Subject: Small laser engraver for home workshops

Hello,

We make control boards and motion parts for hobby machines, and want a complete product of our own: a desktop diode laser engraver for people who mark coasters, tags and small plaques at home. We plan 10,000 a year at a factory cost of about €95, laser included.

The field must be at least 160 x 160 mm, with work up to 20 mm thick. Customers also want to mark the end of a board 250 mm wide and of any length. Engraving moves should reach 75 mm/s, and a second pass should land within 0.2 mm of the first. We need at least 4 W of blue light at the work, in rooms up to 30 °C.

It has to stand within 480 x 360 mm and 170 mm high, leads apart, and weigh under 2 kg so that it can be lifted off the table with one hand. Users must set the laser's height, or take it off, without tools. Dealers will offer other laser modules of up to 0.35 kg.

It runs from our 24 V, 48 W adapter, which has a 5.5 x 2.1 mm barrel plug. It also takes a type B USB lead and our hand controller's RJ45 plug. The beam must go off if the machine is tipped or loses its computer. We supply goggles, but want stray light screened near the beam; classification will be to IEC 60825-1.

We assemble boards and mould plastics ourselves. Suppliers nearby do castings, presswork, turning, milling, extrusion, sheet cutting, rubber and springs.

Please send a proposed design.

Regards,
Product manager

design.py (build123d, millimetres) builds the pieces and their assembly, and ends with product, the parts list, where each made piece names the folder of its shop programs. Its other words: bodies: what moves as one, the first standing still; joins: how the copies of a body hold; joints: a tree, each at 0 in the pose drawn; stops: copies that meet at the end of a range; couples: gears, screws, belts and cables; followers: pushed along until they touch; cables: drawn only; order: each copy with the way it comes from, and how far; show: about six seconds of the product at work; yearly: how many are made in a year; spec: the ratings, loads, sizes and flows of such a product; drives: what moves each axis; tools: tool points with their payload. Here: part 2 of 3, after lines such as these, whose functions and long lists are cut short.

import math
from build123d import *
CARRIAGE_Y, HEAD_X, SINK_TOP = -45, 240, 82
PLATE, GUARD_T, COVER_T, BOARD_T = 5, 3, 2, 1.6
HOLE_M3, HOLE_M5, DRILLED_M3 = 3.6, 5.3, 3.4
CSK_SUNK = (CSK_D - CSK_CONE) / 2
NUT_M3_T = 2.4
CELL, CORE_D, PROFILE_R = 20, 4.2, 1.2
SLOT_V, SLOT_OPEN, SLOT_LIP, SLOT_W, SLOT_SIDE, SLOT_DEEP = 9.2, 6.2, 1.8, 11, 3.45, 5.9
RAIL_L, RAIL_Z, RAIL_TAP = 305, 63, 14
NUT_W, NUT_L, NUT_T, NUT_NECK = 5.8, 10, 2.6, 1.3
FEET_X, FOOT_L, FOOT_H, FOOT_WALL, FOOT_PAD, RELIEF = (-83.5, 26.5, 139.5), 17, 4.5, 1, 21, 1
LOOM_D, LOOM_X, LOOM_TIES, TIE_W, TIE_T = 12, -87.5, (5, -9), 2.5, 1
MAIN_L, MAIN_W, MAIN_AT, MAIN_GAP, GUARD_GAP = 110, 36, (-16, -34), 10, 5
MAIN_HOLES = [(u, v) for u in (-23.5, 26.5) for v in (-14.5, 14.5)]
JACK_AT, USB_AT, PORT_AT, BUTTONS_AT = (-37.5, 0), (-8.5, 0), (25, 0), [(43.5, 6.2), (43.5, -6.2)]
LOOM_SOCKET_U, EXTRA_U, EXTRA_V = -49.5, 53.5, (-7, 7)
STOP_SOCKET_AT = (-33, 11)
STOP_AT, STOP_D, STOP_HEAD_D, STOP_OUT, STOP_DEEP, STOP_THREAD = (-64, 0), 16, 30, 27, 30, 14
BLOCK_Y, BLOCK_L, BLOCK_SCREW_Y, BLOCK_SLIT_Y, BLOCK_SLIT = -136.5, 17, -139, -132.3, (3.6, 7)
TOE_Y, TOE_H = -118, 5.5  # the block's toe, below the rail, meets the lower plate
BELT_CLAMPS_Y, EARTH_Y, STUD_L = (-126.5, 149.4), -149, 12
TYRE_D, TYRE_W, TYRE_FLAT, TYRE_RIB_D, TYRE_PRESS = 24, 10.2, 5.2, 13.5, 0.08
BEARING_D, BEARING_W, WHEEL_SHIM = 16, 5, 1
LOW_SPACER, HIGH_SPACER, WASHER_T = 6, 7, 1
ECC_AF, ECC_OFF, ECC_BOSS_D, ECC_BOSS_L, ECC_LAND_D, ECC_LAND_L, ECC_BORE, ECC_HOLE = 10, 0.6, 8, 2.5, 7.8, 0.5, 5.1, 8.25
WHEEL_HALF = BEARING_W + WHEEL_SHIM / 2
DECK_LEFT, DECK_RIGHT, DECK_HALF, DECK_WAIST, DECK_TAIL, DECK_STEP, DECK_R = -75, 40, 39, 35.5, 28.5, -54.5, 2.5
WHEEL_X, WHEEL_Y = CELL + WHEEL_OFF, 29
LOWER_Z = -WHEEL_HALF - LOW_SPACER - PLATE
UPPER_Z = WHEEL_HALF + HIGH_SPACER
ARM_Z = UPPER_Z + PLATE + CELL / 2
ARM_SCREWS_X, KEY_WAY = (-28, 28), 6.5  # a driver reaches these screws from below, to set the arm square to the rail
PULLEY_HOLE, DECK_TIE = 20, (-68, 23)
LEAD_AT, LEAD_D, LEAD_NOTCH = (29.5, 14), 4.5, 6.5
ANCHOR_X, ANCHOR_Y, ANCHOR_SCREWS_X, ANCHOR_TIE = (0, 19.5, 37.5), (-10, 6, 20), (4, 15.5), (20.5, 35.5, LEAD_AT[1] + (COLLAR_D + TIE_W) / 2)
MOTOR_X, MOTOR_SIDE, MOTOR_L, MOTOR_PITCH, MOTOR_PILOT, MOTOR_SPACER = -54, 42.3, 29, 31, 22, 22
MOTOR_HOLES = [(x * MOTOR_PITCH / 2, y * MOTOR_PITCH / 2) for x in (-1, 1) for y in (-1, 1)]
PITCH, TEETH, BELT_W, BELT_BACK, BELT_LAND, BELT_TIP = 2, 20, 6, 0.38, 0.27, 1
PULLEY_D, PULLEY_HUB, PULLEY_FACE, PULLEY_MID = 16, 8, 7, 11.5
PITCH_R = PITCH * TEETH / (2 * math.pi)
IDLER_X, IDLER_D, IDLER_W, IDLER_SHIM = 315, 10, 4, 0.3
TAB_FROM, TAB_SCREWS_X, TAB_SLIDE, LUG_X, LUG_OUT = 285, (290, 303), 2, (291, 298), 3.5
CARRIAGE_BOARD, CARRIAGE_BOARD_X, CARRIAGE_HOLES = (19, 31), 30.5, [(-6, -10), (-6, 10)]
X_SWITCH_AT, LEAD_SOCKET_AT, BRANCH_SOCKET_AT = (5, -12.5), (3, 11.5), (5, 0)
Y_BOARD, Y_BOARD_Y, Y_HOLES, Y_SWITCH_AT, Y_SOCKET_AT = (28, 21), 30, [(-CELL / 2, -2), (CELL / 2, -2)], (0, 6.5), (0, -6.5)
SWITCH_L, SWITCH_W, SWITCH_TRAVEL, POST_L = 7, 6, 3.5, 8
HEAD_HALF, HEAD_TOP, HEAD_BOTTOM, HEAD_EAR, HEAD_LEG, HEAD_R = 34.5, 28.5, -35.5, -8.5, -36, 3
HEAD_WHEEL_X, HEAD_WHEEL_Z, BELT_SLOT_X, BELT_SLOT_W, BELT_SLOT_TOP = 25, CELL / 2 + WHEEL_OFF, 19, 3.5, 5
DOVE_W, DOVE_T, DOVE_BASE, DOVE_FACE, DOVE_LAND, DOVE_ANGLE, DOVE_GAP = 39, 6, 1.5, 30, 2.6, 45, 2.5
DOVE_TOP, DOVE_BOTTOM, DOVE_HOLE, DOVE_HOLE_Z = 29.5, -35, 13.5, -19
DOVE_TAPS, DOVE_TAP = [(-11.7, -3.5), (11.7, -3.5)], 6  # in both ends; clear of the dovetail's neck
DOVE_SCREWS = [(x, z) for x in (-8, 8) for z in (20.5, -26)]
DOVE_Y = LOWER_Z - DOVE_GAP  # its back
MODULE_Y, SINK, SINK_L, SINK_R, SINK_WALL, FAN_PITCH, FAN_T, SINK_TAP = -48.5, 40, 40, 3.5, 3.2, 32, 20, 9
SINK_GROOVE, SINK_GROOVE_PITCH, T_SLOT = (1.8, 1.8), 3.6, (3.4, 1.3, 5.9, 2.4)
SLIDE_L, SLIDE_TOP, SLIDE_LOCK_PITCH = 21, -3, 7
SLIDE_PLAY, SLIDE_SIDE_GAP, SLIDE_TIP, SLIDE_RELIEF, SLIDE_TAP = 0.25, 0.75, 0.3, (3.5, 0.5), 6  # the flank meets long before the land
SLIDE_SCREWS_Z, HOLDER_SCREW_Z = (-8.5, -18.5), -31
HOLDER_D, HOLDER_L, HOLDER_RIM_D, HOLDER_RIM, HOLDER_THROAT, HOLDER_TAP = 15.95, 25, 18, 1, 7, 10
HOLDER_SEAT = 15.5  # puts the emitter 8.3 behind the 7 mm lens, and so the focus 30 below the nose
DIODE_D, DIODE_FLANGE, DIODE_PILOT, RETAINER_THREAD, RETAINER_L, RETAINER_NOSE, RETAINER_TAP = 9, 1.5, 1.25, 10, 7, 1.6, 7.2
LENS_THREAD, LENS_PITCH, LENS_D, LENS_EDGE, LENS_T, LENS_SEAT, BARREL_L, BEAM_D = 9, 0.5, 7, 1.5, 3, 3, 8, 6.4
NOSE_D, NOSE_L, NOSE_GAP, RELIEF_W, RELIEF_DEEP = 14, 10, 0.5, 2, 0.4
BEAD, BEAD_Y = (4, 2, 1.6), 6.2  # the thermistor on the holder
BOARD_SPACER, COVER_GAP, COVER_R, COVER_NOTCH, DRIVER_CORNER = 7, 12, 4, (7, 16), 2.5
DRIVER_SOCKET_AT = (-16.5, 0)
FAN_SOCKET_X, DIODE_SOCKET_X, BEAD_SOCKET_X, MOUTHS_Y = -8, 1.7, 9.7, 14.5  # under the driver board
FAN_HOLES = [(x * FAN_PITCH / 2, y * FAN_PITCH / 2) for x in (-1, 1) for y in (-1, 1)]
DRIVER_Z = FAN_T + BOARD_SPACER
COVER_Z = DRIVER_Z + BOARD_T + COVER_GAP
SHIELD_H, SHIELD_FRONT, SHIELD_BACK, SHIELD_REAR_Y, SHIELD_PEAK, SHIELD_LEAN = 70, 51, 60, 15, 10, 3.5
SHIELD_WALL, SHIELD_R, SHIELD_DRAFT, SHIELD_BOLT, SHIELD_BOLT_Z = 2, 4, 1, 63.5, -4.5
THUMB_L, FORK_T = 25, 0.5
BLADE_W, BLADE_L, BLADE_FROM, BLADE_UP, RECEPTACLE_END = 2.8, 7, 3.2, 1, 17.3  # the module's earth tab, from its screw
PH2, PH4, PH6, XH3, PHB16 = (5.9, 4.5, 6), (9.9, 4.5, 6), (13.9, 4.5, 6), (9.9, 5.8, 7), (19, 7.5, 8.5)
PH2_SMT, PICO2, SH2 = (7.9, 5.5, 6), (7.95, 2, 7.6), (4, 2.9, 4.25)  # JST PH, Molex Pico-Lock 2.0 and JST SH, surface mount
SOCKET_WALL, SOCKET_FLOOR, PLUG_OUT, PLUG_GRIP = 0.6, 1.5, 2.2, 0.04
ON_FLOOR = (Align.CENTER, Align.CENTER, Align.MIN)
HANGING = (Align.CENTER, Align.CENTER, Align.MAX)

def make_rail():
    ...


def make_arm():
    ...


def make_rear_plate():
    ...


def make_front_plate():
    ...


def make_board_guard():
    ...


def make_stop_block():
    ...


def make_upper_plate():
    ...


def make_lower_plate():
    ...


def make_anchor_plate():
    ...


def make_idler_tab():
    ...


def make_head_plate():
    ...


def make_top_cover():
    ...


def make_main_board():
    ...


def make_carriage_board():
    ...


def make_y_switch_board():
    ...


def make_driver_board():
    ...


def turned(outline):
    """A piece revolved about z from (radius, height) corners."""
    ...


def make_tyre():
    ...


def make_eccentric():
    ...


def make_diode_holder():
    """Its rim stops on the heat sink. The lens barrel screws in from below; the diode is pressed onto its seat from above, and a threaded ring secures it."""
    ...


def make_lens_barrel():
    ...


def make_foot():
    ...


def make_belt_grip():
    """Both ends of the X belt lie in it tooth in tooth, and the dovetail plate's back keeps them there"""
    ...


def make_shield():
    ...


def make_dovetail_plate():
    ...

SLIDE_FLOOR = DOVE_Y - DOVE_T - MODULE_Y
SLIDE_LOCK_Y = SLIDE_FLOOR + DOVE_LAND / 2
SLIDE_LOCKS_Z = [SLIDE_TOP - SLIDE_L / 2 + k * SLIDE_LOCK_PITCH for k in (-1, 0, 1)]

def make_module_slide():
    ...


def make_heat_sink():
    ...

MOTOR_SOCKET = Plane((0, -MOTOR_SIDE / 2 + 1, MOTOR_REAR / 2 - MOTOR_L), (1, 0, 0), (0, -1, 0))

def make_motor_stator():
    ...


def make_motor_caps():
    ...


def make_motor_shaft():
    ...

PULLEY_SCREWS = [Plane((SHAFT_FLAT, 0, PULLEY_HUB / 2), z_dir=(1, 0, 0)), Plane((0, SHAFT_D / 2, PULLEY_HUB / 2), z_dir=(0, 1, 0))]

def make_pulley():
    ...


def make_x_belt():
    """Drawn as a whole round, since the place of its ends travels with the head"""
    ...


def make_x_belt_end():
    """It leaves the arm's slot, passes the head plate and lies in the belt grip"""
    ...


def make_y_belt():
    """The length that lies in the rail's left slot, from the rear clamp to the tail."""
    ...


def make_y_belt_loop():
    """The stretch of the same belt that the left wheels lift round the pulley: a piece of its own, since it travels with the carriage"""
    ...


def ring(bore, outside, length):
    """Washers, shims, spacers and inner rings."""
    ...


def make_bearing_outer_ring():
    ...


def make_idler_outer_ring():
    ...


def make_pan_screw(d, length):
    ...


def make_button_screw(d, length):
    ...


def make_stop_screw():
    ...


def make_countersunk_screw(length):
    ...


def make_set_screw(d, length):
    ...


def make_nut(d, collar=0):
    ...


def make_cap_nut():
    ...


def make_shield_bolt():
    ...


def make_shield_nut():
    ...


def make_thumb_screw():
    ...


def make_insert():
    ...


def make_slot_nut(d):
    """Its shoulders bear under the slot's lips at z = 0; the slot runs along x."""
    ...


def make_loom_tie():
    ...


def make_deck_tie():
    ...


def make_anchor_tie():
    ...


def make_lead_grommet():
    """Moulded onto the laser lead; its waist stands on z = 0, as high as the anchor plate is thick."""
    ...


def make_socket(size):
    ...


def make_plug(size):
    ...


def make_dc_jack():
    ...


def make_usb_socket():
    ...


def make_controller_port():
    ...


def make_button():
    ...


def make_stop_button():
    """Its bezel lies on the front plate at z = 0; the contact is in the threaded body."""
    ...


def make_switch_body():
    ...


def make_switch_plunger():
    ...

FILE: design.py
def make_earth_fork(bent=False):
    """M3 fork terminal; its crimp points along y, or stands up from the fork."""
    with BuildPart() as fork:
        with BuildSketch():
            Polygon((-3, -3.5), (3, -3.5), (3, 2.5), (1.3, 4.5), (1.3, 6.5), (-1.3, 6.5), (-1.3, 4.5), (-3, 2.5), align=None)
            with Locations((0, -2)):
                SlotCenterToCenter(4, 3.2, rotation=90, mode=Mode.SUBTRACT)
        extrude(amount=FORK_T)
        with Locations(Plane((0, 5.2, 0.2), z_dir=(0, 0, 1)) if bent else Plane((0, 5.5, 1.35), z_dir=(0, 1, 0))):
            Cylinder(1.25, 5.5, align=ON_FLOOR)
    return fork.part


def make_earth_tab():
    """M3 eye with a raised blade along y, for a push-on receptacle."""
    with BuildPart() as tab:
        with BuildSketch():
            Circle(3)
            Rectangle(BLADE_W, BLADE_FROM + FORK_T, align=(Align.CENTER, Align.MIN))
            Circle(1.6, mode=Mode.SUBTRACT)
        extrude(amount=FORK_T)
        with Locations((0, BLADE_FROM, 0)):
            Box(BLADE_W, FORK_T, BLADE_UP, align=(Align.CENTER, Align.MIN, Align.MIN))
        with Locations((0, BLADE_FROM, BLADE_UP)):
            Box(BLADE_W, BLADE_L, FORK_T, align=(Align.CENTER, Align.MIN, Align.MIN))
    return tab.part


def make_earth_receptacle():
    """Drawn in the earth tab's place; it grips the blade."""
    with BuildPart() as receptacle:
        with Locations((0, BLADE_FROM + 0.8, BLADE_UP - 0.4)):
            Box(3.8, 6.3, 1.9, align=(Align.CENTER, Align.MIN, Align.MIN))
        with Locations((0, BLADE_FROM, BLADE_UP + PLUG_GRIP / 2)):
            Box(BLADE_W - PLUG_GRIP, BLADE_L + 1, FORK_T - PLUG_GRIP, align=(Align.CENTER, Align.MIN, Align.MIN), mode=Mode.SUBTRACT)
        with Locations(Plane((0, RECEPTACLE_END - 7, BLADE_UP + 0.5), z_dir=(0, 1, 0))):
            Cylinder(1.25, 7, align=ON_FLOOR)
    return receptacle.part


def make_laser_diode():
    """9 mm can, window down; its flange lies on z = 0."""
    with BuildPart() as diode:
        Cylinder(DIODE_D / 2, DIODE_FLANGE, align=ON_FLOOR)
        Cylinder(3.4, 5, align=HANGING)
        with GridLocations(2.54, 0, 2, 1):
            Cylinder(0.3, 7.5, align=ON_FLOOR)
    return diode.part


def make_thermistor():
    with BuildPart() as bead:
        Box(*BEAD, align=ON_FLOOR)
        fillet(bead.edges() - bead.edges().group_by(Axis.Z)[0], 0.6)
    return bead.part


def make_diode_retainer():
    with BuildPart() as retainer:
        add(turned([(3, 0), (4.4, 0), (4.4, RETAINER_NOSE), (RETAINER_THREAD / 2, RETAINER_NOSE), (RETAINER_THREAD / 2, RETAINER_L), (3, RETAINER_L)]))
        with Locations((0, 0, RETAINER_L)):
            Box(RETAINER_THREAD, 1.2, 1, align=HANGING, mode=Mode.SUBTRACT)
    return retainer.part


def make_lens():
    """Flat side to the diode; its rim lies on z = 0."""
    with BuildPart() as lens:
        with BuildSketch(Plane.XZ):
            with BuildLine():
                edge = Polyline((BEAM_D / 2, 0), (LENS_D / 2, 0), (LENS_D / 2, LENS_EDGE), (0, LENS_EDGE), (0, LENS_EDGE - LENS_T))
                TangentArc(edge @ 1, edge @ 0, tangent=(1, 0))
            make_face()
        revolve(axis=Axis.Z)
    return lens.part


def make_fan_frame():
    with BuildPart() as frame:
        with BuildSketch(Plane.XY, Plane.XY.offset(FAN_T - 2.5)):
            RectangleRounded(SINK, SINK, SINK_R)
        extrude(amount=2.5)
        Cylinder(SINK / 2 - 0.2, FAN_T, align=ON_FLOOR)
        with Locations(*FAN_HOLES):
            Cylinder(3.3, FAN_T, align=ON_FLOOR)
            Hole(DRILLED_M3 / 2)
        Hole(18.7)
        Cylinder(10.5, 3, align=ON_FLOOR)  # the motor's base and its struts
        with PolarLocations(14.5, 4):
            Box(9.5, 2.2, 2, align=ON_FLOOR)
        Cylinder(1.5, FAN_T - 6, align=ON_FLOOR)
    return frame.part


def make_fan_rotor():
    low, high = 3.4, FAN_T - 0.8
    with BuildPart() as blade:
        for radius, lean in ((10, 55), (17, 48)):
            with BuildSketch(Plane((radius, 0, (low + high) / 2), (0, math.cos(math.radians(lean)), math.sin(math.radians(lean))), (1, 0, 0))):
                Ellipse(8 if radius < 12 else 9, 0.6)
        loft()
    with BuildPart() as rotor:
        with Locations((0, 0, low)):
            Cylinder(10.5, high - low, align=ON_FLOOR)
        fillet(rotor.edges().group_by(Axis.Z)[-1], 1)
        with PolarLocations(0, 5):
            add(blade.part)
        Cylinder(1.55, FAN_T - 5.8, align=ON_FLOOR, mode=Mode.SUBTRACT)
    return rotor.part


# ---------------------------------------------------------------- places

# Turns that point a piece's own z down, to the front, rear, left or right
DOWN, FRONT, REAR, LEFT, RIGHT = Rot(180, 0, 0), Rot(90, 0, 0), Rot(-90, 0, 0), Rot(0, -90, 0), Rot(0, 90, 0)
QUARTER, HALF, BACK_QUARTER = Rot(0, 0, 90), Rot(0, 0, 180), Rot(0, 0, -90)

PANEL = Pos(0, -RAIL_L / 2, RAIL_Z) * FRONT
MAIN = PANEL * Pos(*MAIN_AT, -MAIN_GAP - BOARD_T)
MAIN_TOP = MAIN * Pos(0, 0, BOARD_T)
CARRIAGE = Pos(0, CARRIAGE_Y, RAIL_Z)
ARM = CARRIAGE * Pos(0, 0, ARM_Z)
HEAD = ARM * Pos(HEAD_X, 0, 0)
MODULE = Pos(HEAD_X + SLIDE_PLAY, CARRIAGE_Y + MODULE_Y, SINK_TOP)  # locked
IDLER = ARM * Pos(IDLER_X, 0, 0)
X_BOARD = CARRIAGE * Pos(CARRIAGE_BOARD_X, 0, LOWER_Z + PLATE + POST_L)
UNDER_BOARD = CARRIAGE * Pos(0, Y_BOARD_Y, LOWER_Z - POST_L) * Rot(0, 180, 0)
DRIVER = MODULE * Pos(0, 0, DRIVER_Z)


def left_slot(y, out=0):
    """On the rail's left face, z pointing out of it and x along the slot."""
    return Pos(-CELL - out, y, RAIL_Z) * LEFT * QUARTER


# Wheels 1 to 4 run on the rail, 5 to 7 on the arm; 3, 4 and 7 stand on eccentrics
WHEELS = [CARRIAGE * Pos(x, y, 0) * QUARTER for x in (-WHEEL_X, WHEEL_X) for y in (-WHEEL_Y, WHEEL_Y)]
WHEELS += [HEAD * Pos(x, 0, z) * REAR for x, z in ((-HEAD_WHEEL_X, HEAD_WHEEL_Z), (HEAD_WHEEL_X, HEAD_WHEEL_Z), (0, -HEAD_WHEEL_Z))]
RAIL_WHEELS, ARM_WHEELS = WHEELS[:4], WHEELS[4:]
FIXED_WHEELS, SET_WHEELS = [WHEELS[k] for k in (0, 1, 4, 5)], [WHEELS[k] for k in (2, 3, 6)]
BEARINGS = [wheel * Pos(0, 0, z) for wheel in WHEELS for z in (-WHEEL_HALF, WHEEL_SHIM / 2)]
# First Y, then X; the posts the other way round
MOTORS = [CARRIAGE * Pos(MOTOR_X, 0, LOWER_Z) * HALF, CARRIAGE * Pos(MOTOR_X, 0, UPPER_Z + PLATE + MOTOR_SPACER) * DOWN]
PULLEYS = [frame * Pos(MOTOR_X, 0, -PULLEY_MID) * turn for frame, turn in ((CARRIAGE, BACK_QUARTER), (ARM, BACK_QUARTER))]
SHAFTS = [MOTORS[0] * QUARTER, MOTORS[1] * QUARTER]
SWITCHES = [UNDER_BOARD * Pos(*Y_SWITCH_AT, BOARD_T) * QUARTER, X_BOARD * Pos(*X_SWITCH_AT, BOARD_T)]
POSTS = [board * Pos(*at, -POST_L) for board, holes in ((X_BOARD, CARRIAGE_HOLES), (UNDER_BOARD, Y_HOLES)) for at in holes]
# Sockets; each plug has the same place
LOOM_SOCKET = MAIN_TOP * Pos(LOOM_SOCKET_U, 0, PHB16[1] / 2) * LEFT * BACK_QUARTER
STOP_BUTTON = PANEL * Pos(*STOP_AT, PLATE)
STOP_SOCKET = MAIN_TOP * Pos(*STOP_SOCKET_AT, XH3[1] / 2) * REAR * HALF
LEAD_SOCKET = X_BOARD * Pos(*LEAD_SOCKET_AT, BOARD_T)
BRANCH_SOCKET = X_BOARD * Pos(*BRANCH_SOCKET_AT, 0) * DOWN * QUARTER
Y_SOCKET = UNDER_BOARD * Pos(*Y_SOCKET_AT, BOARD_T)
DRIVER_SOCKET = DRIVER * Pos(*DRIVER_SOCKET_AT, BOARD_T) * QUARTER
FAN_SOCKET, DIODE_SOCKET, BEAD_SOCKET = (DRIVER * Pos(x, MOUTHS_Y - size[2], -size[1] / 2) * REAR for x, size in ((FAN_SOCKET_X, PH2_SMT), (DIODE_SOCKET_X, PICO2), (BEAD_SOCKET_X, SH2)))
FORKS = [ARM * Pos(ANCHOR_SCREWS_X[1], 0, CELL / 2 + PLATE), MODULE * Pos(-FAN_PITCH / 2, FAN_PITCH / 2, COVER_Z + COVER_T) * BACK_QUARTER]
# The earth stud is jammed on the slot's floor; one nut locks it on the slot nut, the other clamps the fork on that one
EARTH_NUTS = [left_slot(EARTH_Y, NUT_NECK - SLOT_LIP + out) for out in (0, NUT_M3_T + FORK_T)]
RAIL_FORK = EARTH_NUTS[0] * Pos(0, 0, NUT_M3_T) * HALF
SHIELD_BOLTS = [MODULE * turn * Pos(SINK / 2 - T_SLOT[1], 0, SHIELD_BOLT_Z) * LEFT for turn in (Rot(0, 0, 0), HALF)]
SHIELD_OUT = T_SLOT[1] + SHIELD_WALL + (SHIELD_H - SHIELD_BOLT + 5) * math.tan(math.radians(SHIELD_DRAFT))
THUMB = MODULE * Pos(DOVE_FACE / 2 - SLIDE_PLAY + THUMB_L, SLIDE_LOCK_Y, SLIDE_LOCKS_Z[1]) * RIGHT
HOLDER = MODULE * Pos(0, 0, -SINK_L - HOLDER_RIM)
BARREL = HOLDER * Pos(0, 0, -NOSE_GAP)  # room to set the focus, before the thread is locked

if __name__ == "__main__":
    foot, tyre, eccentric, cap_nut = make_foot(), make_tyre(), make_eccentric(), make_cap_nut()
    caps, stator, shaft, pulley = make_motor_caps(), make_motor_stator(), make_motor_shaft(), make_pulley()
    nut_m3, nut_m5, lock_nut, slot_nut_m3, slot_nut_m5 = make_nut(3), make_nut(5), make_nut(5, 1.5), make_slot_nut(3), make_slot_nut(5)
    washer, wide_washer, outer_ring, inner_ring = ring(5.3, 10, WASHER_T), ring(5.3, 12, WASHER_T), make_bearing_outer_ring(), ring(5, 8.5, BEARING_W)
    pan = {size: make_pan_screw(*size) for size in ((3, 6), (3, 8), (3, 10), (3, 20), (3, 30), (5, 10), (5, 16), (5, 25), (5, 30), (5, 40))}
    countersunk, belt_end = make_countersunk_screw(12), make_x_belt_end()
    assembly = Compound(children=[
        # Base
        Pos(0, 0, RAIL_Z) * FRONT * make_rail(),  # Rail-1
        PANEL * make_front_plate(),  # Front plate-1
        Pos(0, RAIL_L + PLATE, 0) * PANEL * make_rear_plate(),  # Rear plate-1
        *[Pos(x, side * (RAIL_L / 2 + PLATE), RAIL_Z) * turn * pan[5, 16] for side, turn in ((-1, FRONT), (1, REAR)) for x in (-CELL / 2, CELL / 2)],  # Rail screw
        *[Pos(x, side * (RAIL_L + PLATE) / 2, 0) * foot for side in (-1, 1) for x in FEET_X],  # Foot
        left_slot(BLOCK_Y) * make_stop_block(),  # Stop block-1
        left_slot(BLOCK_SCREW_Y, PLATE) * make_button_screw(5, 10),  # Stop block screw-1
        *[left_slot(y, -SLOT_LIP) * slot_nut_m5 for y in (*BELT_CLAMPS_Y, BLOCK_SCREW_Y)],  # Slot nut M5
        *[left_slot(y, 4 - SLOT_DEEP + BELT_TIP + BELT_BACK - 0.2) * make_set_screw(5, 4) for y in BELT_CLAMPS_Y],  # Belt clamp screw
        Pos(0, 0, RAIL_Z) * make_y_belt(),  # Y belt-1
        left_slot(EARTH_Y, -SLOT_LIP) * slot_nut_m3,  # Slot nut M3-1
        RAIL_FORK * make_earth_fork(bent=True),  # Rail earth terminal-1
        left_slot(EARTH_Y, STUD_L - SLOT_DEEP) * make_set_screw(3, STUD_L),  # Earth screw-1
        *[at * nut_m3 for at in EARTH_NUTS],  # Nut M3
        *[Pos(LOOM_X, (LOOM_D - RAIL_L) / 2, RAIL_Z + z) * make_loom_tie() for z in LOOM_TIES],  # Loom tie
        # Main board
        MAIN * make_main_board(),  # Main board-1
        MAIN_TOP * Pos(*JACK_AT) * make_dc_jack(),  # DC jack-1
        MAIN_TOP * Pos(*USB_AT) * make_usb_socket(),  # USB socket-1
        MAIN_TOP * Pos(*PORT_AT) * make_controller_port(),  # Controller port-1
        *[MAIN_TOP * Pos(*at) * make_button() for at in BUTTONS_AT],  # Button
        STOP_BUTTON * make_stop_button(),  # Stop button-1
        PANEL * Pos(*STOP_AT) * DOWN * make_nut(STOP_D),  # Stop nut-1
        STOP_SOCKET * make_socket(XH3),  # Stop socket-1
        STOP_SOCKET * make_plug(XH3),  # Stop plug-1
        LOOM_SOCKET * make_socket(PHB16),  # Loom socket-1
        LOOM_SOCKET * make_plug(PHB16),  # Loom plug-1
        *[MAIN_TOP * Pos(EXTRA_U, v, XH3[1] / 2) * RIGHT * QUARTER * make_socket(XH3) for v in EXTRA_V],  # Accessory socket
        *[MAIN_TOP * Pos(*at) * ring(3.2, 7, MAIN_GAP) for at in MAIN_HOLES],  # Board spacer
        *[MAIN * Pos(*at, -GUARD_GAP) * ring(3.2, 7, GUARD_GAP) for at in MAIN_HOLES],  # Guard spacer
        MAIN * Pos(0, 0, -GUARD_GAP - GUARD_T) * make_board_guard(),  # Board guard-1
        *[MAIN_TOP * Pos(*at, MAIN_GAP + PLATE) * pan[3, 30] for at in MAIN_HOLES],  # Long screw
        *[MAIN * Pos(*at, -GUARD_GAP - GUARD_T) * DOWN * nut_m3 for at in MAIN_HOLES],  # Nut M3
        # Wheels
        *[wheel * tyre for wheel in WHEELS],  # Tyre
        *[at * outer_ring for at in BEARINGS],  # Wheel bearing outer ring
        *[at * inner_ring for at in BEARINGS],  # Wheel bearing inner ring
        *[wheel * Pos(0, 0, -WHEEL_SHIM / 2) * ring(5.1, 8, WHEEL_SHIM) for wheel in WHEELS],  # Wheel shim
        *[wheel * Pos(0, 0, LOWER_Z + PLATE) * ring(5.1, 8.5, LOW_SPACER) for wheel in FIXED_WHEELS],  # Wheel spacer
        *[wheel * Pos(-ECC_OFF, 0, LOWER_Z + PLATE) * eccentric for wheel in SET_WHEELS],  # Eccentric
        *[wheel * Pos(0, 0, WHEEL_HALF) * ring(5.1, 8.5, HIGH_SPACER) for wheel in RAIL_WHEELS],  # Upper wheel spacer
        *[wheel * Pos(0, 0, LOWER_Z - WASHER_T) * wide_washer for wheel in RAIL_WHEELS + ARM_WHEELS[2:]],  # Wide washer
        *[wheel * Pos(0, 0, UPPER_Z + PLATE) * wide_washer for wheel in RAIL_WHEELS],  # Wide washer
        *[wheel * Pos(0, 0, LOWER_Z - WASHER_T) * washer for wheel in ARM_WHEELS[:2]],  # Washer
        *[wheel * Pos(0, 0, LOWER_Z - WASHER_T) * DOWN * pan[5, 40] for wheel in RAIL_WHEELS],  # Carriage bolt
        *[wheel * Pos(0, 0, UPPER_Z + PLATE + WASHER_T) * QUARTER * cap_nut for wheel in RAIL_WHEELS],  # Cap nut
        *[wheel * Pos(0, 0, LOWER_Z - WASHER_T) * DOWN * pan[5, 30] for wheel in ARM_WHEELS],  # Head bolt
        *[wheel * Pos(0, 0, WHEEL_HALF) * lock_nut for wheel in ARM_WHEELS],  # Lock nut
        # Cross carriage
        CARRIAGE * Pos(0, 0, LOWER_Z) * make_lower_plate(),  # Lower plate-1
        CARRIAGE * Pos(0, 0, UPPER_Z) * make_upper_plate(),  # Upper plate-1
        *[at * caps for at in MOTORS],  # Motor caps
        *[at * stator for at in MOTORS],  # Motor stator
        *[at * shaft for at in SHAFTS],  # Motor shaft
        *[at * Location(MOTOR_SOCKET) * make_plug(PH6) for at in MOTORS],  # Six-way plug
        *[at * pulley for at in PULLEYS],  # Pulley
        *[at * Location(plane.offset(5)) * make_set_screw(3, 5) for at in PULLEYS for plane in PULLEY_SCREWS],  # Pulley screw
        *[MOTORS[0] * Pos(*at, PLATE) * pan[3, 8] for at in MOTOR_HOLES],  # Motor screw
        *[MOTORS[1] * Pos(*at) * ring(3.2, 7, MOTOR_SPACER) for at in MOTOR_HOLES],  # Motor spacer
        *[MOTORS[1] * Pos(*at, MOTOR_SPACER + PLATE) * pan[3, 30] for at in MOTOR_HOLES],  # Long screw
        CARRIAGE * make_y_belt_loop(),  # Y belt loop-1
        CARRIAGE * Pos(DECK_TIE[0], DECK_TAIL + LOOM_D / 2, UPPER_Z + PLATE / 2) * RIGHT * QUARTER * make_deck_tie(),  # Carriage tie-1
        # Switch boards
        X_BOARD * make_carriage_board(),  # Carriage board-1
        UNDER_BOARD * make_y_switch_board(),  # Y switch board-1
        *[at * make_switch_body() for at in SWITCHES],  # Home switch
        *[at * make_switch_plunger() for at in SWITCHES],  # Home switch plunger
        LEAD_SOCKET * make_socket(PH4),  # Lead socket-1
        LEAD_SOCKET * make_plug(PH4),  # Lead plug-1
        BRANCH_SOCKET * make_socket(PH6),  # Branch socket-1
        BRANCH_SOCKET * make_plug(PH6),  # Six-way plug-3
        Y_SOCKET * make_socket(PH2),  # Switch socket-1
        Y_SOCKET * make_plug(PH2),  # Switch plug-1
        *[at * ring(3, 6, POST_L) for at in POSTS],  # Board post
        *[at * Pos(0, 0, -PLATE) * DOWN * pan[3, 8] for at in POSTS],  # Post screw
        *[at * Pos(0, 0, POST_L + BOARD_T) * pan[3, 6] for at in POSTS],  # Board screw
        # Arm
        ARM * make_arm(),  # Arm-1
        *[ARM * Pos(x, 0, SLOT_LIP - CELL / 2) * DOWN * slot_nut_m5 for x in ARM_SCREWS_X],  # Slot nut M5
        *[CARRIAGE * Pos(x, 0, UPPER_Z - WASHER_T) * washer for x in ARM_SCREWS_X],  # Washer
        *[CARRIAGE * Pos(x, 0, UPPER_Z - WASHER_T) * DOWN * pan[5, 10] for x in ARM_SCREWS_X],  # Arm screw
        ARM * Pos(0, 0, CELL / 2) * make_anchor_plate(),  # Anchor plate-1
        *[ARM * Pos(x, 0, CELL / 2 - SLOT_LIP) * slot_nut_m3 for x in ANCHOR_SCREWS_X],  # Slot nut M3
        *[ARM * Pos(x, 0, CELL / 2 + PLATE + lift) * pan[3, 10] for x, lift in zip(ANCHOR_SCREWS_X, (0, FORK_T))],  # Anchor screw
        FORKS[0] * make_earth_fork(),  # Earth terminal-1
        ARM * Pos(*LEAD_AT, CELL / 2) * make_lead_grommet(),  # Lead grommet-1
        ARM * Pos(sum(ANCHOR_TIE[:2]) / 2, ANCHOR_TIE[2], (CELL + PLATE) / 2) * FRONT * make_anchor_tie(),  # Anchor tie-1

        IDLER * Pos(0, 0, -CELL / 2 - PLATE) * make_idler_tab(),  # Idler tab-1
        *[ARM * Pos(x, 0, -CELL / 2 - PLATE - 0.5) * ring(3.2, 7, 0.5) for x in TAB_SCREWS_X],  # Tab washer
        *[ARM * Pos(x, 0, -CELL / 2 - PLATE - 0.5) * DOWN * pan[3, 20] for x in TAB_SCREWS_X],  # Screw M3x20
        IDLER * Pos(0, 0, IDLER_W + IDLER_SHIM) * pan[5, 25],  # Idler bolt-1
        *[IDLER * turn * Pos(0, 0, IDLER_W) * ring(5.1, 7, IDLER_SHIM) for turn in (HALF, DOWN)],  # Idler shim
        *[IDLER * turn * make_idler_outer_ring() for turn in (HALF, DOWN)],  # Idler bearing outer ring
        *[IDLER * turn * ring(5, 7, IDLER_W) for turn in (HALF, DOWN)],  # Idler bearing inner ring
        *[IDLER * Pos(0, 0, z) * DOWN * nut_m5 for z in (-IDLER_W - IDLER_SHIM, -CELL / 2 - PLATE - WASHER_T)],  # Idler nut
        *[IDLER * Pos(0, 0, z) * wide_washer for z in (-CELL / 2, -CELL / 2 - PLATE - WASHER_T)],  # Wide washer
        ARM * make_x_belt(),  # X belt-1
        # Head
        HEAD * Pos(0, LOWER_Z + PLATE, 0) * FRONT * make_head_plate(),  # Head plate-1
        *[HEAD * Pos(x, LOWER_Z, z) * FRONT * make_insert() for x, z in DOVE_SCREWS],  # Insert
        HEAD * Pos(0, LOWER_Z, 0) * FRONT * make_belt_grip(),  # Belt grip-1
        *[HEAD * Rot(0, turn, 0) * belt_end for turn in (0, 180)],  # X belt end
        HEAD * Pos(0, DOVE_Y, 0) * make_dovetail_plate(),  # Dovetail plate-1
        *[HEAD * Pos(x, LOWER_Z, z) * FRONT * ring(3.2, 6, DOVE_GAP) for x, z in DOVE_SCREWS],  # Dovetail spacer
        *[HEAD * Pos(x, DOVE_Y - DOVE_T + CSK_SUNK, z) * FRONT * countersunk for x, z in DOVE_SCREWS],  # Countersunk screw
        *[HEAD * Pos(x, DOVE_Y + y, DOVE_BOTTOM) * DOWN * make_stop_screw() for x, y in DOVE_TAPS],  # Stop screw
        # Laser module
        MODULE * make_heat_sink(),  # Heat sink-1
        MODULE * make_module_slide(),  # Module slide-1
        *[MODULE * Pos(0, SLIDE_FLOOR - CSK_SUNK, z) * REAR * countersunk for z in SLIDE_SCREWS_Z],  # Slide screw
        THUMB * make_thumb_screw(),  # Thumb screw-1
        HOLDER * make_diode_holder(),  # Diode holder-1
        MODULE * Pos(0, HOLDER_D / 2 + 12, HOLDER_SCREW_Z) * REAR * make_set_screw(3, 12),  # Holder screw-1
        HOLDER * Pos(0, 0, HOLDER_SEAT) * make_laser_diode(),  # Laser diode-1
        HOLDER * Pos(0, 0, HOLDER_SEAT + DIODE_FLANGE) * make_diode_retainer(),  # Diode retainer-1
        HOLDER * Pos(0, BEAD_Y, HOLDER_L) * make_thermistor(),  # Thermistor-1
        BARREL * make_lens_barrel(),  # Lens barrel-1
        BARREL * Pos(0, 0, BARREL_L - LENS_SEAT) * make_lens(),  # Lens-1
        MODULE * make_fan_frame(),  # Fan frame-1
        MODULE * make_fan_rotor(),  # Fan rotor-1
        *[MODULE * Pos(*at, FAN_T) * ring(3.2, 6, BOARD_SPACER) for at in FAN_HOLES],  # Short spacer
        DRIVER * make_driver_board(),  # Driver board-1
        DRIVER_SOCKET * make_socket(XH3),  # Module socket-1
        DRIVER_SOCKET * make_plug(XH3),  # Module plug-1
        FAN_SOCKET * make_socket(PH2_SMT),  # Two-way socket-1
        FAN_SOCKET * make_plug(PH2_SMT),  # Two-way plug-1
        DIODE_SOCKET * make_socket(PICO2),  # Diode socket-1
        DIODE_SOCKET * make_plug(PICO2),  # Diode plug-1
        BEAD_SOCKET * make_socket(SH2),  # Thermistor socket-1
        BEAD_SOCKET * make_plug(SH2),  # Thermistor plug-1
        *[DRIVER * Pos(*at, BOARD_T) * ring(3.2, 6, COVER_GAP) for at in FAN_HOLES],  # Cover spacer
        MODULE * Pos(0, 0, COVER_Z) * make_top_cover(),  # Top cover-1
        FORKS[1] * make_earth_tab(),  # Earth tab-1
        FORKS[1] * make_earth_receptacle(),  # Earth receptacle-1
        *[MODULE * Pos(x, y, COVER_Z + COVER_T + FORK_T * (x < 0 < y)) * make_button_screw(3, 50) for x, y in FAN_HOLES],  # Cover screw
        MODULE * Pos(0, 0, SHIELD_BOLT_Z - SHIELD_BOLT) * make_shield(),  # Shield-1
        *[at * make_shield_bolt() for at in SHIELD_BOLTS],  # Shield bolt
        *[at * Pos(0, 0, -SHIELD_OUT) * DOWN * make_shield_nut() for at in SHIELD_BOLTS],  # Shield nut
    ])

# ---------------------------------------------------------------- product

OPAL, AMBER, NICKEL, BLACK = "#f3f1f0 plastic", "clear orange", "chrome", "black anodised"
STEPPER = "NEMA stepper motor 17, 42 x 29, D shaft 5, 0.8 A, 0.23 N m"
Y_BELT, X_BELT = "timing belt GT2, 2 mm pitch, 6 wide, open, 380 long", "timing belt GT2, 2 mm pitch, 6 wide, open, 800 long"
SWITCH, FAN, IDLER_BEARING = "plunger limit switch 7 x 6, 30 V 0.1 A, PCB", "axial fan 40 x 40 x 20 with brushless motor, 24 V 2 W", "flanged ball bearing MF105ZZ 5 x 10 x 4"
COUNTERSUNK = "cross countersunk screw M3 x 12, ISO 7046"
UP_WAY, DOWN_WAY, FRONT_WAY, REAR_WAY, LEFT_WAY, RIGHT_WAY = [0, 0, 1], [0, 0, -1], [0, -1, 0], [0, 1, 0], [-1, 0, 0], [1, 0, 0]


def point(frame, *at):
    return [round(v, 3) for v in (frame * Pos(*at)).position]


def way(frame, *along):
    return [round(b - a, 3) for a, b in zip(point(frame, 0, 0, 0), point(frame, *along))]


def copies(name, *numbers):
    return [f"{name}-{n}" for n in numbers]


def made(name, material, finish, **more):
    return {name: {"folder": name.lower().replace(" ", "_"), "material": material, "finish": finish, **more}}


def bought(name, sold_as, material, finish, **more):
    return {name: {"bought": sold_as, "material": material, "finish": finish, **more}}


def standard(name, sold_as, finish=NICKEL):
    return {name: {"bought": sold_as, "finish": finish}}


def thread(male, d, start, end):
    return {"male": male, "d": d, "pitch": {3: 0.5, 5: 0.8, LENS_THREAD: LENS_PITCH, RETAINER_THREAD: LENS_PITCH, STOP_D: 1}[d], "from": list(start), "to": list(end)}


def connector(name, sold_as, grams):
    return bought(name, sold_as, "PA66 with tinned brass contacts", "#f0ece0 plastic", grams=grams)


def spacer(name, sold_as, finish="#efead8 plastic"):
    return bought(name, f"round spacer {sold_as}, nylon", "PA6", finish)


pieces = {
    **made("Rail", "aluminium 6063-T6", "aluminium"),
    **made("Arm", "aluminium 6063-T6", "aluminium"),
    **made("Front plate", "acrylic", OPAL),
    **made("Rear plate", "acrylic", OPAL),
    **made("Board guard", "acrylic", OPAL),
    **made("Stop block", "acrylic", OPAL),
    **made("Upper plate", "acrylic", OPAL),
    **made("Lower plate", "acrylic", OPAL),
    **made("Anchor plate", "acrylic", OPAL),
    **made("Idler tab", "acrylic", OPAL),
    **made("Head plate", "acrylic", OPAL),
    **made("Top cover", "acrylic", AMBER),
    **made("Shield", "PC", AMBER),
    **made("Belt grip", "ABS", "black plastic"),
    **made("Foot", "rubber EPDM", "black rubber"),
    **made("Tyre", "acetal (POM)", "black plastic"),
    **made("Eccentric", "free-cutting steel 11SMnPb30", NICKEL),
    **made("Dovetail plate", "aluminium 6063-T6", BLACK),
    **made("Module slide", "aluminium 6063-T6", BLACK),
    **made("Heat sink", "aluminium 6063-T6", BLACK),
    **made("Diode holder", "brass C360", "brass",
           threads=[thread(False, LENS_THREAD, (0, 0, 0), (0, 0, HOLDER_TAP)), thread(False, RETAINER_THREAD, (0, 0, HOLDER_L), (0, 0, HOLDER_L - RETAINER_TAP))]),
    **made("Lens barrel", "brass C360", "brass", threads=[thread(True, LENS_THREAD, (0, 0, RELIEF_W), (0, 0, BARREL_L))]),
    **made("Main board", "FR4", "#14181a plastic"),
    **made("Carriage board", "FR4", "#0f5a32 plastic"),
    **made("Y switch board", "FR4", "#0f5a32 plastic"),
    **made("Driver board", "FR4", "#14181a plastic"),
    **bought("Motor caps", STEPPER, "die-cast aluminium", "aluminium", grams=48, threads=[thread(False, 3, (*at, 0), (*at, -4.5)) for at in MOTOR_HOLES]),
    **bought("Motor stator", STEPPER, "laminated steel", "black paint", grams=128),
    **bought("Motor shaft", STEPPER, "stainless steel 303", "ground steel", grams=4),
    **bought("Pulley", "timing pulley GT2, 20 teeth, 6 mm belt, bore 5", "aluminium 6061", BLACK,
             threads=[thread(False, 3, plane.origin, plane.offset(5.5).origin) for plane in PULLEY_SCREWS]),
    **bought("Y belt", Y_BELT, "rubber", "black rubber", flexible=True),
    **bought("Y belt loop", Y_BELT, "rubber", "black rubber", flexible=True),
    **bought("X belt", X_BELT, "rubber", "black rubber", flexible=True),
    **bought("X belt end", X_BELT, "rubber", "black rubber", flexible=True),
    **standard("Wheel bearing outer ring", "BEARING 625", "steel"),  # 625ZZ; its two shields are drawn as part of this ring
    **standard("Wheel bearing inner ring", "BEARING 625", "steel"),
    **bought("Idler bearing outer ring", IDLER_BEARING, "bearing steel 100Cr6", "steel"),
    **bought("Idler bearing inner ring", IDLER_BEARING, "bearing steel 100Cr6", "steel"),
    **bought("Wheel shim", "shim ring 5 x 8 x 1, steel", "steel", "steel"),
    **bought("Idler shim", "shim ring 5 x 7 x 0.3, steel", "steel", "steel"),
    **bought("Wide washer", "washer 5.3 x 12 x 1, steel", "steel", NICKEL),
    **standard("Washer", "ISO7089 M5"),
    **standard("Tab washer", "ISO7089 M3"),
    **standard("Rail screw", "ISO7045 M5x16"),
    **standard("Arm screw", "ISO7045 M5x10"),
    **standard("Carriage bolt", "ISO7045 M5x40"),
    **standard("Head bolt", "ISO7045 M5x30"),
    **standard("Idler bolt", "ISO7045 M5x25"),
    **standard("Stop block screw", "ISO7380 M5x10"),
    **standard("Earth screw", "ISO4026 M3x12", "zinc steel"),
    **standard("Motor screw", "ISO7045 M3x8"),
    **standard("Post screw", "ISO7045 M3x8"),
    **standard("Board screw", "ISO7045 M3x6"),
    **standard("Anchor screw", "ISO7045 M3x10"),
    **standard("Screw M3x20", "ISO7045 M3x20"),
    **standard("Long screw", "ISO7045 M3x30"),
    **bought("Cover screw", "button head socket screw M3 x 50", "steel", NICKEL, threads=[thread(True, 3, (0, 0, 0), (0, 0, -50))]),
    **standard("Shield bolt", "ISO4017 M3x10"),
    **standard("Belt clamp screw", "ISO4026 M5x4", "blackened steel"),
    **standard("Pulley screw", "ISO4026 M3x5", "blackened steel"),
    **standard("Holder screw", "ISO4026 M3x12", "blackened steel"),
    **standard("Nut M3", "ISO4032 M3"),
    **standard("Insert", "INSERT M3x4", "brass"),
    **standard("Idler nut", "ISO4032 M5"),
    **standard("Lock nut", "ISO7040 M5"),
    **standard("Cap nut", "DIN1587 M5"),
    **bought("Countersunk screw", COUNTERSUNK, "steel", NICKEL, threads=[thread(True, 3, (0, 0, -1.7), (0, 0, -12))]),
    **bought("Slide screw", COUNTERSUNK, "steel", NICKEL, threads=[thread(True, 3, (0, 0, -1.7), (0, 0, -12))]),
    **bought("Stop screw", "button head socket screw with collar M3 x 5, ISO 7380-2", "steel", NICKEL, threads=[thread(True, 3, (0, 0, 0), (0, 0, -5))]),
    **bought("Thumb screw", "knurled thumb screw M3 x 25, head 9 x 5.5", "steel", NICKEL, threads=[thread(True, 3, (0, 0, 0), (0, 0, -THUMB_L))]),
    **bought("Shield nut", "knurled nut M3, 10 x 7.5", "steel", NICKEL, threads=[thread(False, 3, (0, 0, 0), (0, 0, 7.5))]),
    **bought("Slot nut M5", "T-slot nut for profile 20, slot 6, M5, steel", "steel", "zinc steel", threads=[thread(False, 5, (0, 0, NUT_NECK), (0, 0, -NUT_T))]),
    **bought("Slot nut M3", "T-slot nut for profile 20, slot 6, M3, steel", "steel", "zinc steel", threads=[thread(False, 3, (0, 0, NUT_NECK), (0, 0, -NUT_T))]),
    **spacer("Wheel spacer", "M5 x 6, outside 8.5", "white plastic"),
    **spacer("Upper wheel spacer", "M5 x 7, outside 8.5", "white plastic"),
    **spacer("Motor spacer", "M3 x 22, outside 7"),
    **spacer("Board spacer", "M3 x 10, outside 7"),
    **spacer("Guard spacer", "M3 x 5, outside 7"),
    **spacer("Short spacer", "M3 x 7, outside 6", "black plastic"),
    **spacer("Cover spacer", "M3 x 12, outside 6", "black plastic"),
    **bought("Board post", "round standoff M3 x 8, female-female, outside 6, brass", "brass", NICKEL, threads=[thread(False, 3, (0, 0, 0), (0, 0, POST_L))]),
    **bought("Dovetail spacer", "round spacer M3 x 2.5, outside 6, brass", "brass", "brass"),
    **bought("Loom tie", "cable tie 2.5 x 100, nylon, 80 N", "PA6", "black plastic", flexible=True),
    **bought("Carriage tie", "cable tie 2.5 x 100, nylon, 80 N", "PA6", "black plastic", flexible=True),
    **bought("Anchor tie", "cable tie 2.5 x 100, nylon, 80 N", "PA6", "black plastic", flexible=True),
    **bought("Lead grommet", "strain relief grommet, moulded on a 4.5 mm cable, for a 5 mm panel", "TPE", "black rubber"),
    **bought("Earth terminal", "fork terminal 0.5 mm2, M3", "tinned brass", "tin"),
    **bought("Earth tab", "tab terminal 2.8 x 0.5 with M3 eye, raised blade", "tinned brass", "tin"),
    **bought("Earth receptacle", "push-on receptacle 2.8 x 0.5, for 0.5 mm2", "tinned brass", "tin"),
    **bought("Rail earth terminal", "fork terminal 0.5 mm2, M3, angled", "tinned brass", "tin"),
    **bought("DC jack", "DC barrel socket 5.5 x 2.1, upright, PCB, 30 V 5 A", "PBT with tinned brass contacts", "black plastic", grams=1.5),
    **bought("USB socket", "USB type B socket, upright, PCB", "tinned brass", NICKEL, grams=3.5),
    **bought("Controller port", "RJ45 socket, upright, PCB", "PBT with tinned brass contacts", "black plastic", grams=2.5),
    **bought("Button", "tact switch 6 x 6 x 16, 12 V 50 mA", "PA66 with tinned brass contacts", "black plastic", grams=0.4),
    **bought("Stop button", "latching stop button for 16 mm hole, panel up to 6 mm, head 30, break contact 30 V DC 3 A", "PA66 with tinned brass contacts", "red plastic", grams=18,
             threads=[thread(True, STOP_D, (0, 0, 0), (0, 0, -STOP_THREAD))]),
    **bought("Stop nut", "hexagon nut M16 x 1, 19 across flats, 3 thick, brass", "brass", NICKEL, threads=[thread(False, STOP_D, (0, 0, 0), (0, 0, 3))]),
    **bought("Home switch", SWITCH, "PA66 with tinned brass contacts", "black plastic", grams=0.4),
    **bought("Home switch plunger", SWITCH, "acetal (POM)", "black plastic", grams=0.02),
    **connector("Loom socket", "PHB 2.0 socket, 2 x 8 ways, right angle, 3 A", 1.5),
    **connector("Loom plug", "PHB 2.0 plug, 2 x 8 ways, 3 A", 1.2),
    **connector("Accessory socket", "XH socket, 3 ways, right angle, 3 A", 0.4),
    **connector("Stop socket", "XH socket, 3 ways, right angle, 3 A", 0.4),
    **connector("Stop plug", "XH plug, 3 ways, 3 A", 0.3),
    **connector("Module socket", "XH socket, 3 ways, 3 A", 0.4),
    **connector("Module plug", "XH plug, 3 ways, 3 A", 0.3),
    **connector("Two-way socket", "PH socket, 2 ways, right angle, surface mount, 2 A", 0.3),
    **connector("Two-way plug", "PH plug, 2 ways, 2 A", 0.1),
    **connector("Diode socket", "Pico-Lock 2.0 socket, 2 ways, right angle, surface mount, 6.5 A", 0.2),
    **connector("Diode plug", "Pico-Lock 2.0 plug, 2 ways, AWG 20, 6.5 A", 0.1),
    **connector("Thermistor socket", "SH socket, 2 ways, right angle, surface mount, 1 A", 0.1),
    **connector("Thermistor plug", "SH plug, 2 ways, 1 A", 0.05),
    **connector("Branch socket", "PH socket, 6 ways, 2 A", 0.4),
    **connector("Six-way plug", "PH plug, 6 ways, 2 A", 0.3),
    **connector("Lead socket", "PH socket, 4 ways, 2 A", 0.3),
    **connector("Lead plug", "PH plug, 4 ways, 2 A", 0.2),
    **connector("Switch socket", "PH socket, 2 ways, 2 A", 0.2),
    **connector("Switch plug", "PH plug, 2 ways, 2 A", 0.1),
    **bought("Laser diode", "laser diode 445 nm, 9 mm can, 4.5 V 3 A, 5 W of light", "copper", "gold", grams=1.5),
    **bought("Thermistor", "NTC thermistor 100k, B 3950, epoxy bead 2 x 4, with leads", "epoxy", "black plastic", grams=0.1),
    **bought("Diode retainer", "threaded retaining ring M10 x 0.5, bore 6, 7 long, slotted, brass", "brass", "brass", threads=[thread(True, RETAINER_THREAD, (0, 0, RETAINER_NOSE), (0, 0, RETAINER_L))]),
    **bought("Lens", "aspheric lens 7 mm, plano-convex, f 7 mm, coated glass", "glass", "clear"),
    **bought("Fan frame", FAN, "PBT-GF30", "black plastic", grams=16),
    **bought("Fan rotor", FAN, "PBT-GF30", "black plastic", grams=10),
}

# Travel between the stops; the controller uses 180 x 180 of it, from the home corner. At the front stop the shield is still clear of the front plate.
Y_RANGE = [TOE_Y + DECK_HALF - CARRIAGE_Y, RAIL_L / 2 - TYRE_D / 2 - WHEEL_Y - CARRIAGE_Y]
X_RANGE = [DECK_RIGHT - HEAD_LEG - HEAD_X, LUG_X[0] - BELT_SLOT_X - HEAD_X]
FOCUS_RANGE = [RAIL_Z + ARM_Z + end - (SINK_TOP + SLIDE_TOP - SLIDE_L) for end in (DOVE_BOTTOM, DOVE_TOP)]  # from the stop screws until the slide comes off
FIELD, HOME_X, HOME_Y = 180, X_RANGE[0] + 2, Y_RANGE[1] - 2
TURN = 360 / (PITCH * TEETH)  # degrees of a motor for each millimetre
HOLDING = 0.23 / (PITCH_R / 1000)  # newtons in the belt
INNER_SOCKETS, INNER_PLUGS = ([f"{name} {half}-1" for name in ("Two-way", "Diode", "Thermistor")] for half in ("socket", "plug"))

bodies = {
    "base": ["Rail-1"],
    "carriage": ["Lower plate-1", "Upper plate-1", "Arm-1", "Anchor plate-1", "Idler tab-1", "Carriage board-1", "Y switch board-1", "Y belt loop-1", "X belt-1", "Carriage tie-1",
                 "Anchor tie-1", "Lead grommet-1", "Earth terminal-1", "Idler bolt-1", "Lead socket-1", "Lead plug-1", "Branch socket-1", "Switch socket-1", "Switch plug-1",
                 *copies("Wheel bearing inner ring", *range(1, 9)), *copies("Wide washer", 1, 2, 3, 4, *range(6, 12)), *copies("Long screw", 5, 6, 7, 8),
                 *copies("Six-way plug", 1, 2, 3), *copies("Slot nut M5", 4, 5), *copies("Slot nut M3", 2, 3), *copies("Washer", 3, 4), *copies("Screw M3x20", 1, 2),
                 *[f"{name}-{n}" for n in (1, 2, 3, 4) for name in ("Wheel shim", "Upper wheel spacer", "Carriage bolt", "Cap nut", "Motor screw", "Motor spacer", "Board post", "Post screw", "Board screw")],
                 *[f"{name}-{n}" for n in (1, 2) for name in ("Wheel spacer", "Eccentric", "Motor caps", "Motor stator", "Home switch", "Arm screw", "Anchor screw",
                                                               "Tab washer", "Idler shim", "Idler bearing inner ring", "Idler nut")]],
    "head": ["Head plate-1", "Dovetail plate-1", "Eccentric-3", "Wide washer-5", *copies("Wheel bearing inner ring", *range(9, 15)), *copies("Wheel shim", 5, 6, 7), *copies("Wheel spacer", 3, 4),
             *copies("Washer", 1, 2), *copies("Head bolt", 1, 2, 3), *copies("Lock nut", 1, 2, 3), *copies("X belt end", 1, 2), *copies("Dovetail spacer", 1, 2, 3, 4),
             *copies("Countersunk screw", 1, 2, 3, 4), *copies("Insert", 1, 2, 3, 4), *copies("Stop screw", 1, 2), "Belt grip-1"],
    "module": ["Heat sink-1", "Module slide-1", "Diode holder-1", "Holder screw-1", "Laser diode-1", "Diode retainer-1", "Lens barrel-1", "Lens-1", "Fan frame-1", "Driver board-1", "Module socket-1",
               "Module plug-1", "Top cover-1", "Shield-1", "Earth tab-1", "Earth receptacle-1", *copies("Short spacer", 1, 2, 3, 4), *copies("Cover spacer", 1, 2, 3, 4), *copies("Cover screw", 1, 2, 3, 4),
               "Thermistor-1", *INNER_SOCKETS, *INNER_PLUGS, *[f"{name}-{n}" for n in (1, 2) for name in ("Slide screw", "Shield bolt", "Shield nut")]],
    "thumb screw": ["Thumb screw-1"],
    "fan rotor": ["Fan rotor-1"],
    "idler": copies("Idler bearing outer ring", 1, 2),
    **{f"{axis} rotor": [f"Motor shaft-{n}", f"Pulley-{n}", *copies("Pulley screw", 2 * n - 1, 2 * n)] for n, axis in ((1, "y"), (2, "x"))},
    **{f"{axis} plunger": [f"Home switch plunger-{n}"] for n, axis in ((1, "y"), (2, "x"))},
    **{f"wheel {n}": [f"Tyre-{n}", *copies("Wheel bearing outer ring", 2 * n - 1, 2 * n)] for n in range(1, 8)},
}


def hinge(name, on, frame):
    return {"name": name, "type": "hinge", "on": on, "moves": name, "at": point(frame, 0, 0, 0), "axis": way(frame, 0, 0, 1)}


joints = [
    {"name": "y", "type": "slide", "on": "base", "moves": "carriage", "at": point(CARRIAGE, 0, 0, 0), "axis": REAR_WAY, "range": Y_RANGE},
    {"name": "x", "type": "slide", "on": "carriage", "moves": "head", "at": point(HEAD, 0, 0, 0), "axis": RIGHT_WAY, "range": X_RANGE},
    {"name": "focus", "type": "slide", "on": "head", "moves": "module", "at": point(MODULE, 0, SLIDE_LOCK_Y, SLIDE_LOCKS_Z[1]), "axis": UP_WAY, "range": FOCUS_RANGE,
     "comes_out": True, "after": {"lock": 360}, "holds_by": ["Thumb screw-1", "Dovetail plate-1"]},
    {"name": "lock", "type": "screw", "on": "module", "moves": "thumb screw", "at": point(THUMB, 0, 0, 0), "axis": RIGHT_WAY, "pitch": 0.5, "range": [0, 12 * 360], "comes_out": True},
    hinge("y rotor", "carriage", PULLEYS[0] * Pos(0, 0, PULLEY_MID)),
    hinge("x rotor", "carriage", PULLEYS[1] * Pos(0, 0, PULLEY_MID)),
    hinge("idler", "carriage", IDLER),
    hinge("fan rotor", "module", MODULE * Pos(0, 0, FAN_T / 2)),
    *[hinge(f"wheel {n}", "carriage" if n < 5 else "head", wheel) for n, wheel in enumerate(WHEELS, 1)],
    *[{"name": f"{axis} plunger", "type": "slide", "on": "carriage", "moves": f"{axis} plunger", "at": point(at, 0, 0, SWITCH_W / 2), "axis": way(at, 1, 0, 0), "range": [-SWITCH_TRAVEL, 0]}
     for axis, at in zip("yx", SWITCHES)],
]


def put(names, come_from=None, travel=20):
    step = {"put": [names] if isinstance(names, str) else names}
    return {**step, "from": come_from, "travel": travel} if come_from else step


def laid(names, how):
    return {**put(names), "in_place": how}


def group(name, *steps):
    return {"group": name, "steps": list(steps)}


def wheel_steps(n):
    """The wheel is built aside, then goes on its bolt."""
    out, back = way(WHEELS[n - 1], 0, 0, 1), way(WHEELS[n - 1], 0, 0, -1)
    bearing = lambda k: [f"Wheel bearing outer ring-{k}", f"Wheel bearing inner ring-{k}"]
    return [group(f"wheel {n}", put(f"Tyre-{n}"), put(bearing(2 * n - 1), back), put(f"Wheel shim-{n}", out), put(bearing(2 * n), out)), put(f"@wheel {n}", out, 40)]


def motor_group(n, name):
    return group(name, put([f"Motor caps-{n}", f"Motor stator-{n}", f"Motor shaft-{n}"]), put(f"Pulley-{n}", way(MOTORS[n - 1], 0, 0, 1), 30),
                 *[put(f"Pulley screw-{2 * n - 1 + k}", way(PULLEYS[n - 1], *plane.z_dir), 10) for k, plane in enumerate(PULLEY_SCREWS)])


order = [
    put("Rail-1"),
    group("carriage",
          put("Lower plate-1"),
          motor_group(1, "y motor"), put("@y motor", DOWN_WAY, 40), put(copies("Motor screw", 1, 2, 3, 4), UP_WAY),
          group("carriage board", put("Carriage board-1"), put(["Home switch-2", "Home switch plunger-2"], UP_WAY), put("Lead socket-1", UP_WAY), put("Branch socket-1", DOWN_WAY),
                put(copies("Board post", 1, 2), DOWN_WAY), put(copies("Board screw", 1, 2), UP_WAY)),
          put("@carriage board", UP_WAY), put(copies("Post screw", 1, 2), DOWN_WAY), put("Lead plug-1", UP_WAY),
          group("y switch board", put("Y switch board-1"), put(["Home switch-1", "Home switch plunger-1"], DOWN_WAY), put("Switch socket-1", DOWN_WAY)),
          put(copies("Board post", 3, 4), DOWN_WAY), put(copies("Post screw", 3, 4), UP_WAY), put("@y switch board", DOWN_WAY), put(copies("Board screw", 3, 4), DOWN_WAY),
          put(copies("Wide washer", 1, 2, 3, 4), DOWN_WAY), put(copies("Carriage bolt", 1, 2, 3, 4), DOWN_WAY, 50),
          put([*copies("Wheel spacer", 1, 2), *copies("Eccentric", 1, 2)], UP_WAY, 45),
          *[step for n in (1, 2, 3, 4) for step in wheel_steps(n)],
          put(copies("Upper wheel spacer", 1, 2, 3, 4), UP_WAY, 30),
          group("arm",
                put("Arm-1"), put(copies("Slot nut M5", 5), LEFT_WAY, 80), put(copies("Slot nut M5", 4), LEFT_WAY, 20), put("Slot nut M3-3", LEFT_WAY, 65), put("Slot nut M3-2", LEFT_WAY, 55),
                put("Upper plate-1", DOWN_WAY), put(copies("Washer", 3, 4), DOWN_WAY), put(copies("Arm screw", 1, 2), DOWN_WAY),
                put(copies("Motor spacer", 1, 2, 3, 4), UP_WAY, 30), motor_group(2, "x motor"), put("@x motor", UP_WAY, 40), put(copies("Long screw", 5, 6, 7, 8), DOWN_WAY, 35)),
          put("@arm", UP_WAY, 30), put(copies("Wide washer", 6, 7, 8, 9), UP_WAY, 12), put(copies("Cap nut", 1, 2, 3, 4), UP_WAY, 12)),
    put("@carriage", REAR_WAY, 260),  # now the eccentrics are set and the arm is squared
    laid("Y belt-1", "threaded"), laid("Y belt loop-1", "threaded"),
    put("Slot nut M5-2", REAR_WAY), put("Slot nut M5-1", FRONT_WAY, 35), put(copies("Belt clamp screw", 1, 2), LEFT_WAY),
    put("Slot nut M5-3", FRONT_WAY, 25), put("Slot nut M3-1", FRONT_WAY),
    *[put(name, LEFT_WAY) for name in ("Earth screw-1", "Nut M3-1", "Rail earth terminal-1", "Nut M3-2", "Stop block-1", "Stop block screw-1")],
    group("panel",
          put("Front plate-1"), put("Stop button-1", FRONT_WAY, 35), put("Stop nut-1", REAR_WAY, 35), put(copies("Foot", 1, 2, 3), DOWN_WAY), put(copies("Long screw", 1, 2, 3, 4), FRONT_WAY, 35), put(copies("Board spacer", 1, 2, 3, 4), REAR_WAY, 30),
          group("main board", put("Main board-1"), put(["Stop socket-1", "DC jack-1", "USB socket-1", "Controller port-1", "Loom socket-1", *copies("Button", 1, 2), *copies("Accessory socket", 1, 2)], FRONT_WAY)),
          put("@main board", REAR_WAY, 35), put(copies("Guard spacer", 1, 2, 3, 4), REAR_WAY), put("Board guard-1", REAR_WAY), put(copies("Nut M3", 3, 4, 5, 6), REAR_WAY)),
    put("@panel", FRONT_WAY, 40), put(copies("Rail screw", 1, 2), FRONT_WAY),
    group("rear plate", put("Rear plate-1"), put(copies("Foot", 4, 5, 6), DOWN_WAY)),
    put("@rear plate", REAR_WAY), put(copies("Rail screw", 3, 4), REAR_WAY),
    group("head",
          put("Head plate-1"), put(copies("Insert", 1, 2, 3, 4), FRONT_WAY), put("Belt grip-1", FRONT_WAY),
          put(["Wide washer-5", *copies("Washer", 1, 2)], FRONT_WAY), put(copies("Head bolt", 1, 2, 3), FRONT_WAY, 35),
          put([*copies("Wheel spacer", 3, 4), "Eccentric-3"], REAR_WAY, 35), *[step for n in (5, 6, 7) for step in wheel_steps(n)], put(copies("Lock nut", 1, 2, 3), REAR_WAY)),
    put("@head", RIGHT_WAY, 115),
    group("idler",
          put("Idler bolt-1"), put("Idler shim-1", DOWN_WAY, 30), *[put([f"Idler bearing outer ring-{n}", f"Idler bearing inner ring-{n}"], DOWN_WAY, 30) for n in (1, 2)],
          *[put(name, DOWN_WAY, 30) for name in ("Idler shim-2", "Idler nut-1", "Wide washer-10", "Idler tab-1", "Wide washer-11", "Idler nut-2")]),
    put("@idler", RIGHT_WAY, 30), put(copies("Tab washer", 1, 2), DOWN_WAY), put(copies("Screw M3x20", 1, 2), DOWN_WAY, 25),
    # The open belt goes round pulley and idler, and its ends into the grip; when the dovetail plate is on, the idler tab tightens it
    laid("X belt-1", "threaded"), laid(copies("X belt end", 1, 2), "threaded"),
    group("dovetail", put("Dovetail plate-1"), put(copies("Stop screw", 1, 2), DOWN_WAY)),
    put(copies("Dovetail spacer", 1, 2, 3, 4), FRONT_WAY), put("@dovetail", FRONT_WAY), put(copies("Countersunk screw", 1, 2, 3, 4), FRONT_WAY),
    put("Anchor plate-1", UP_WAY), put("Earth terminal-1", UP_WAY), put(copies("Anchor screw", 1, 2), UP_WAY), put("Lead grommet-1", REAR_WAY),
    put("Loom plug-1", LEFT_WAY, 8), put("Stop plug-1", UP_WAY, 8), put(copies("Six-way plug", 1, 2), REAR_WAY, 8), put(["Six-way plug-3", "Switch plug-1"], DOWN_WAY, 12),
    laid([*copies("Loom tie", 1, 2), "Carriage tie-1", "Anchor tie-1"], "tied"),
    group("module",
          put("Heat sink-1"),
          group("laser core", put("Diode holder-1"), put("Laser diode-1", UP_WAY), put("Diode retainer-1", UP_WAY), put("Thermistor-1", UP_WAY),
                group("lens", put("Lens barrel-1"), put("Lens-1", UP_WAY)), put("@lens", DOWN_WAY)),
          put("@laser core", DOWN_WAY, 40), put("Holder screw-1", REAR_WAY), put("Module slide-1", REAR_WAY), put(copies("Slide screw", 1, 2), REAR_WAY),
          put(["Fan frame-1", "Fan rotor-1"], UP_WAY), put(copies("Short spacer", 1, 2, 3, 4), UP_WAY),
          group("driver", put("Driver board-1"), put("Module socket-1", UP_WAY), put(INNER_SOCKETS, DOWN_WAY), put(INNER_PLUGS, REAR_WAY)),
          put("@driver", UP_WAY), put(copies("Cover spacer", 1, 2, 3, 4), UP_WAY), put("Top cover-1", UP_WAY), put("Earth tab-1", UP_WAY), put(copies("Cover screw", 1, 2, 3, 4), UP_WAY, 55),
          group("shield", put("Shield-1"), put("Shield bolt-1", LEFT_WAY, 15), put("Shield bolt-2", RIGHT_WAY, 15), put("Shield nut-1", RIGHT_WAY), put("Shield nut-2", LEFT_WAY)),
          put("@shield", DOWN_WAY, 60)),
    put("@module", UP_WAY, 110), put("Thumb screw-1", RIGHT_WAY), put("Module plug-1", UP_WAY), put("Earth receptacle-1", RIGHT_WAY, 10),
]


def cable(d, finish, start, *stations, end=None):
    """A smooth run through (body, place) stations; start and end are its directions there."""
    places = [Vector(*at) for _, at in stations]
    heads = [Vector(*start), *[(b - a).normalized() + (c - b).normalized() for a, b, c in zip(places, places[1:], places[2:])], Vector(*end) if end else places[-1] - places[-2]]
    return {"d": d, "finish": finish, "through": [[body, [round(v, 2) for v in at], [round(v, 2) for v in head.normalized()]] for (body, _), at, head in zip(stations, places, heads)]}


def on(body, frame, *places):
    return [(body, point(frame, *at)) for at in places]


def plug_end(body, frame, size, along=0):
    return on(body, frame, (along, 0, size[2] + PLUG_OUT))


BASE, SHEATH, EARTH = Pos(0, 0, RAIL_Z), "black rubber", "#e6c619 plastic"
LOOM_Y, LOOM_END, LEAD_END = (LOOM_D - RAIL_L) / 2, (DECK_TIE[0] + 4, DECK_TAIL + LOOM_D / 2, UPPER_Z + PLATE / 2), (-33, 0, COVER_Z)
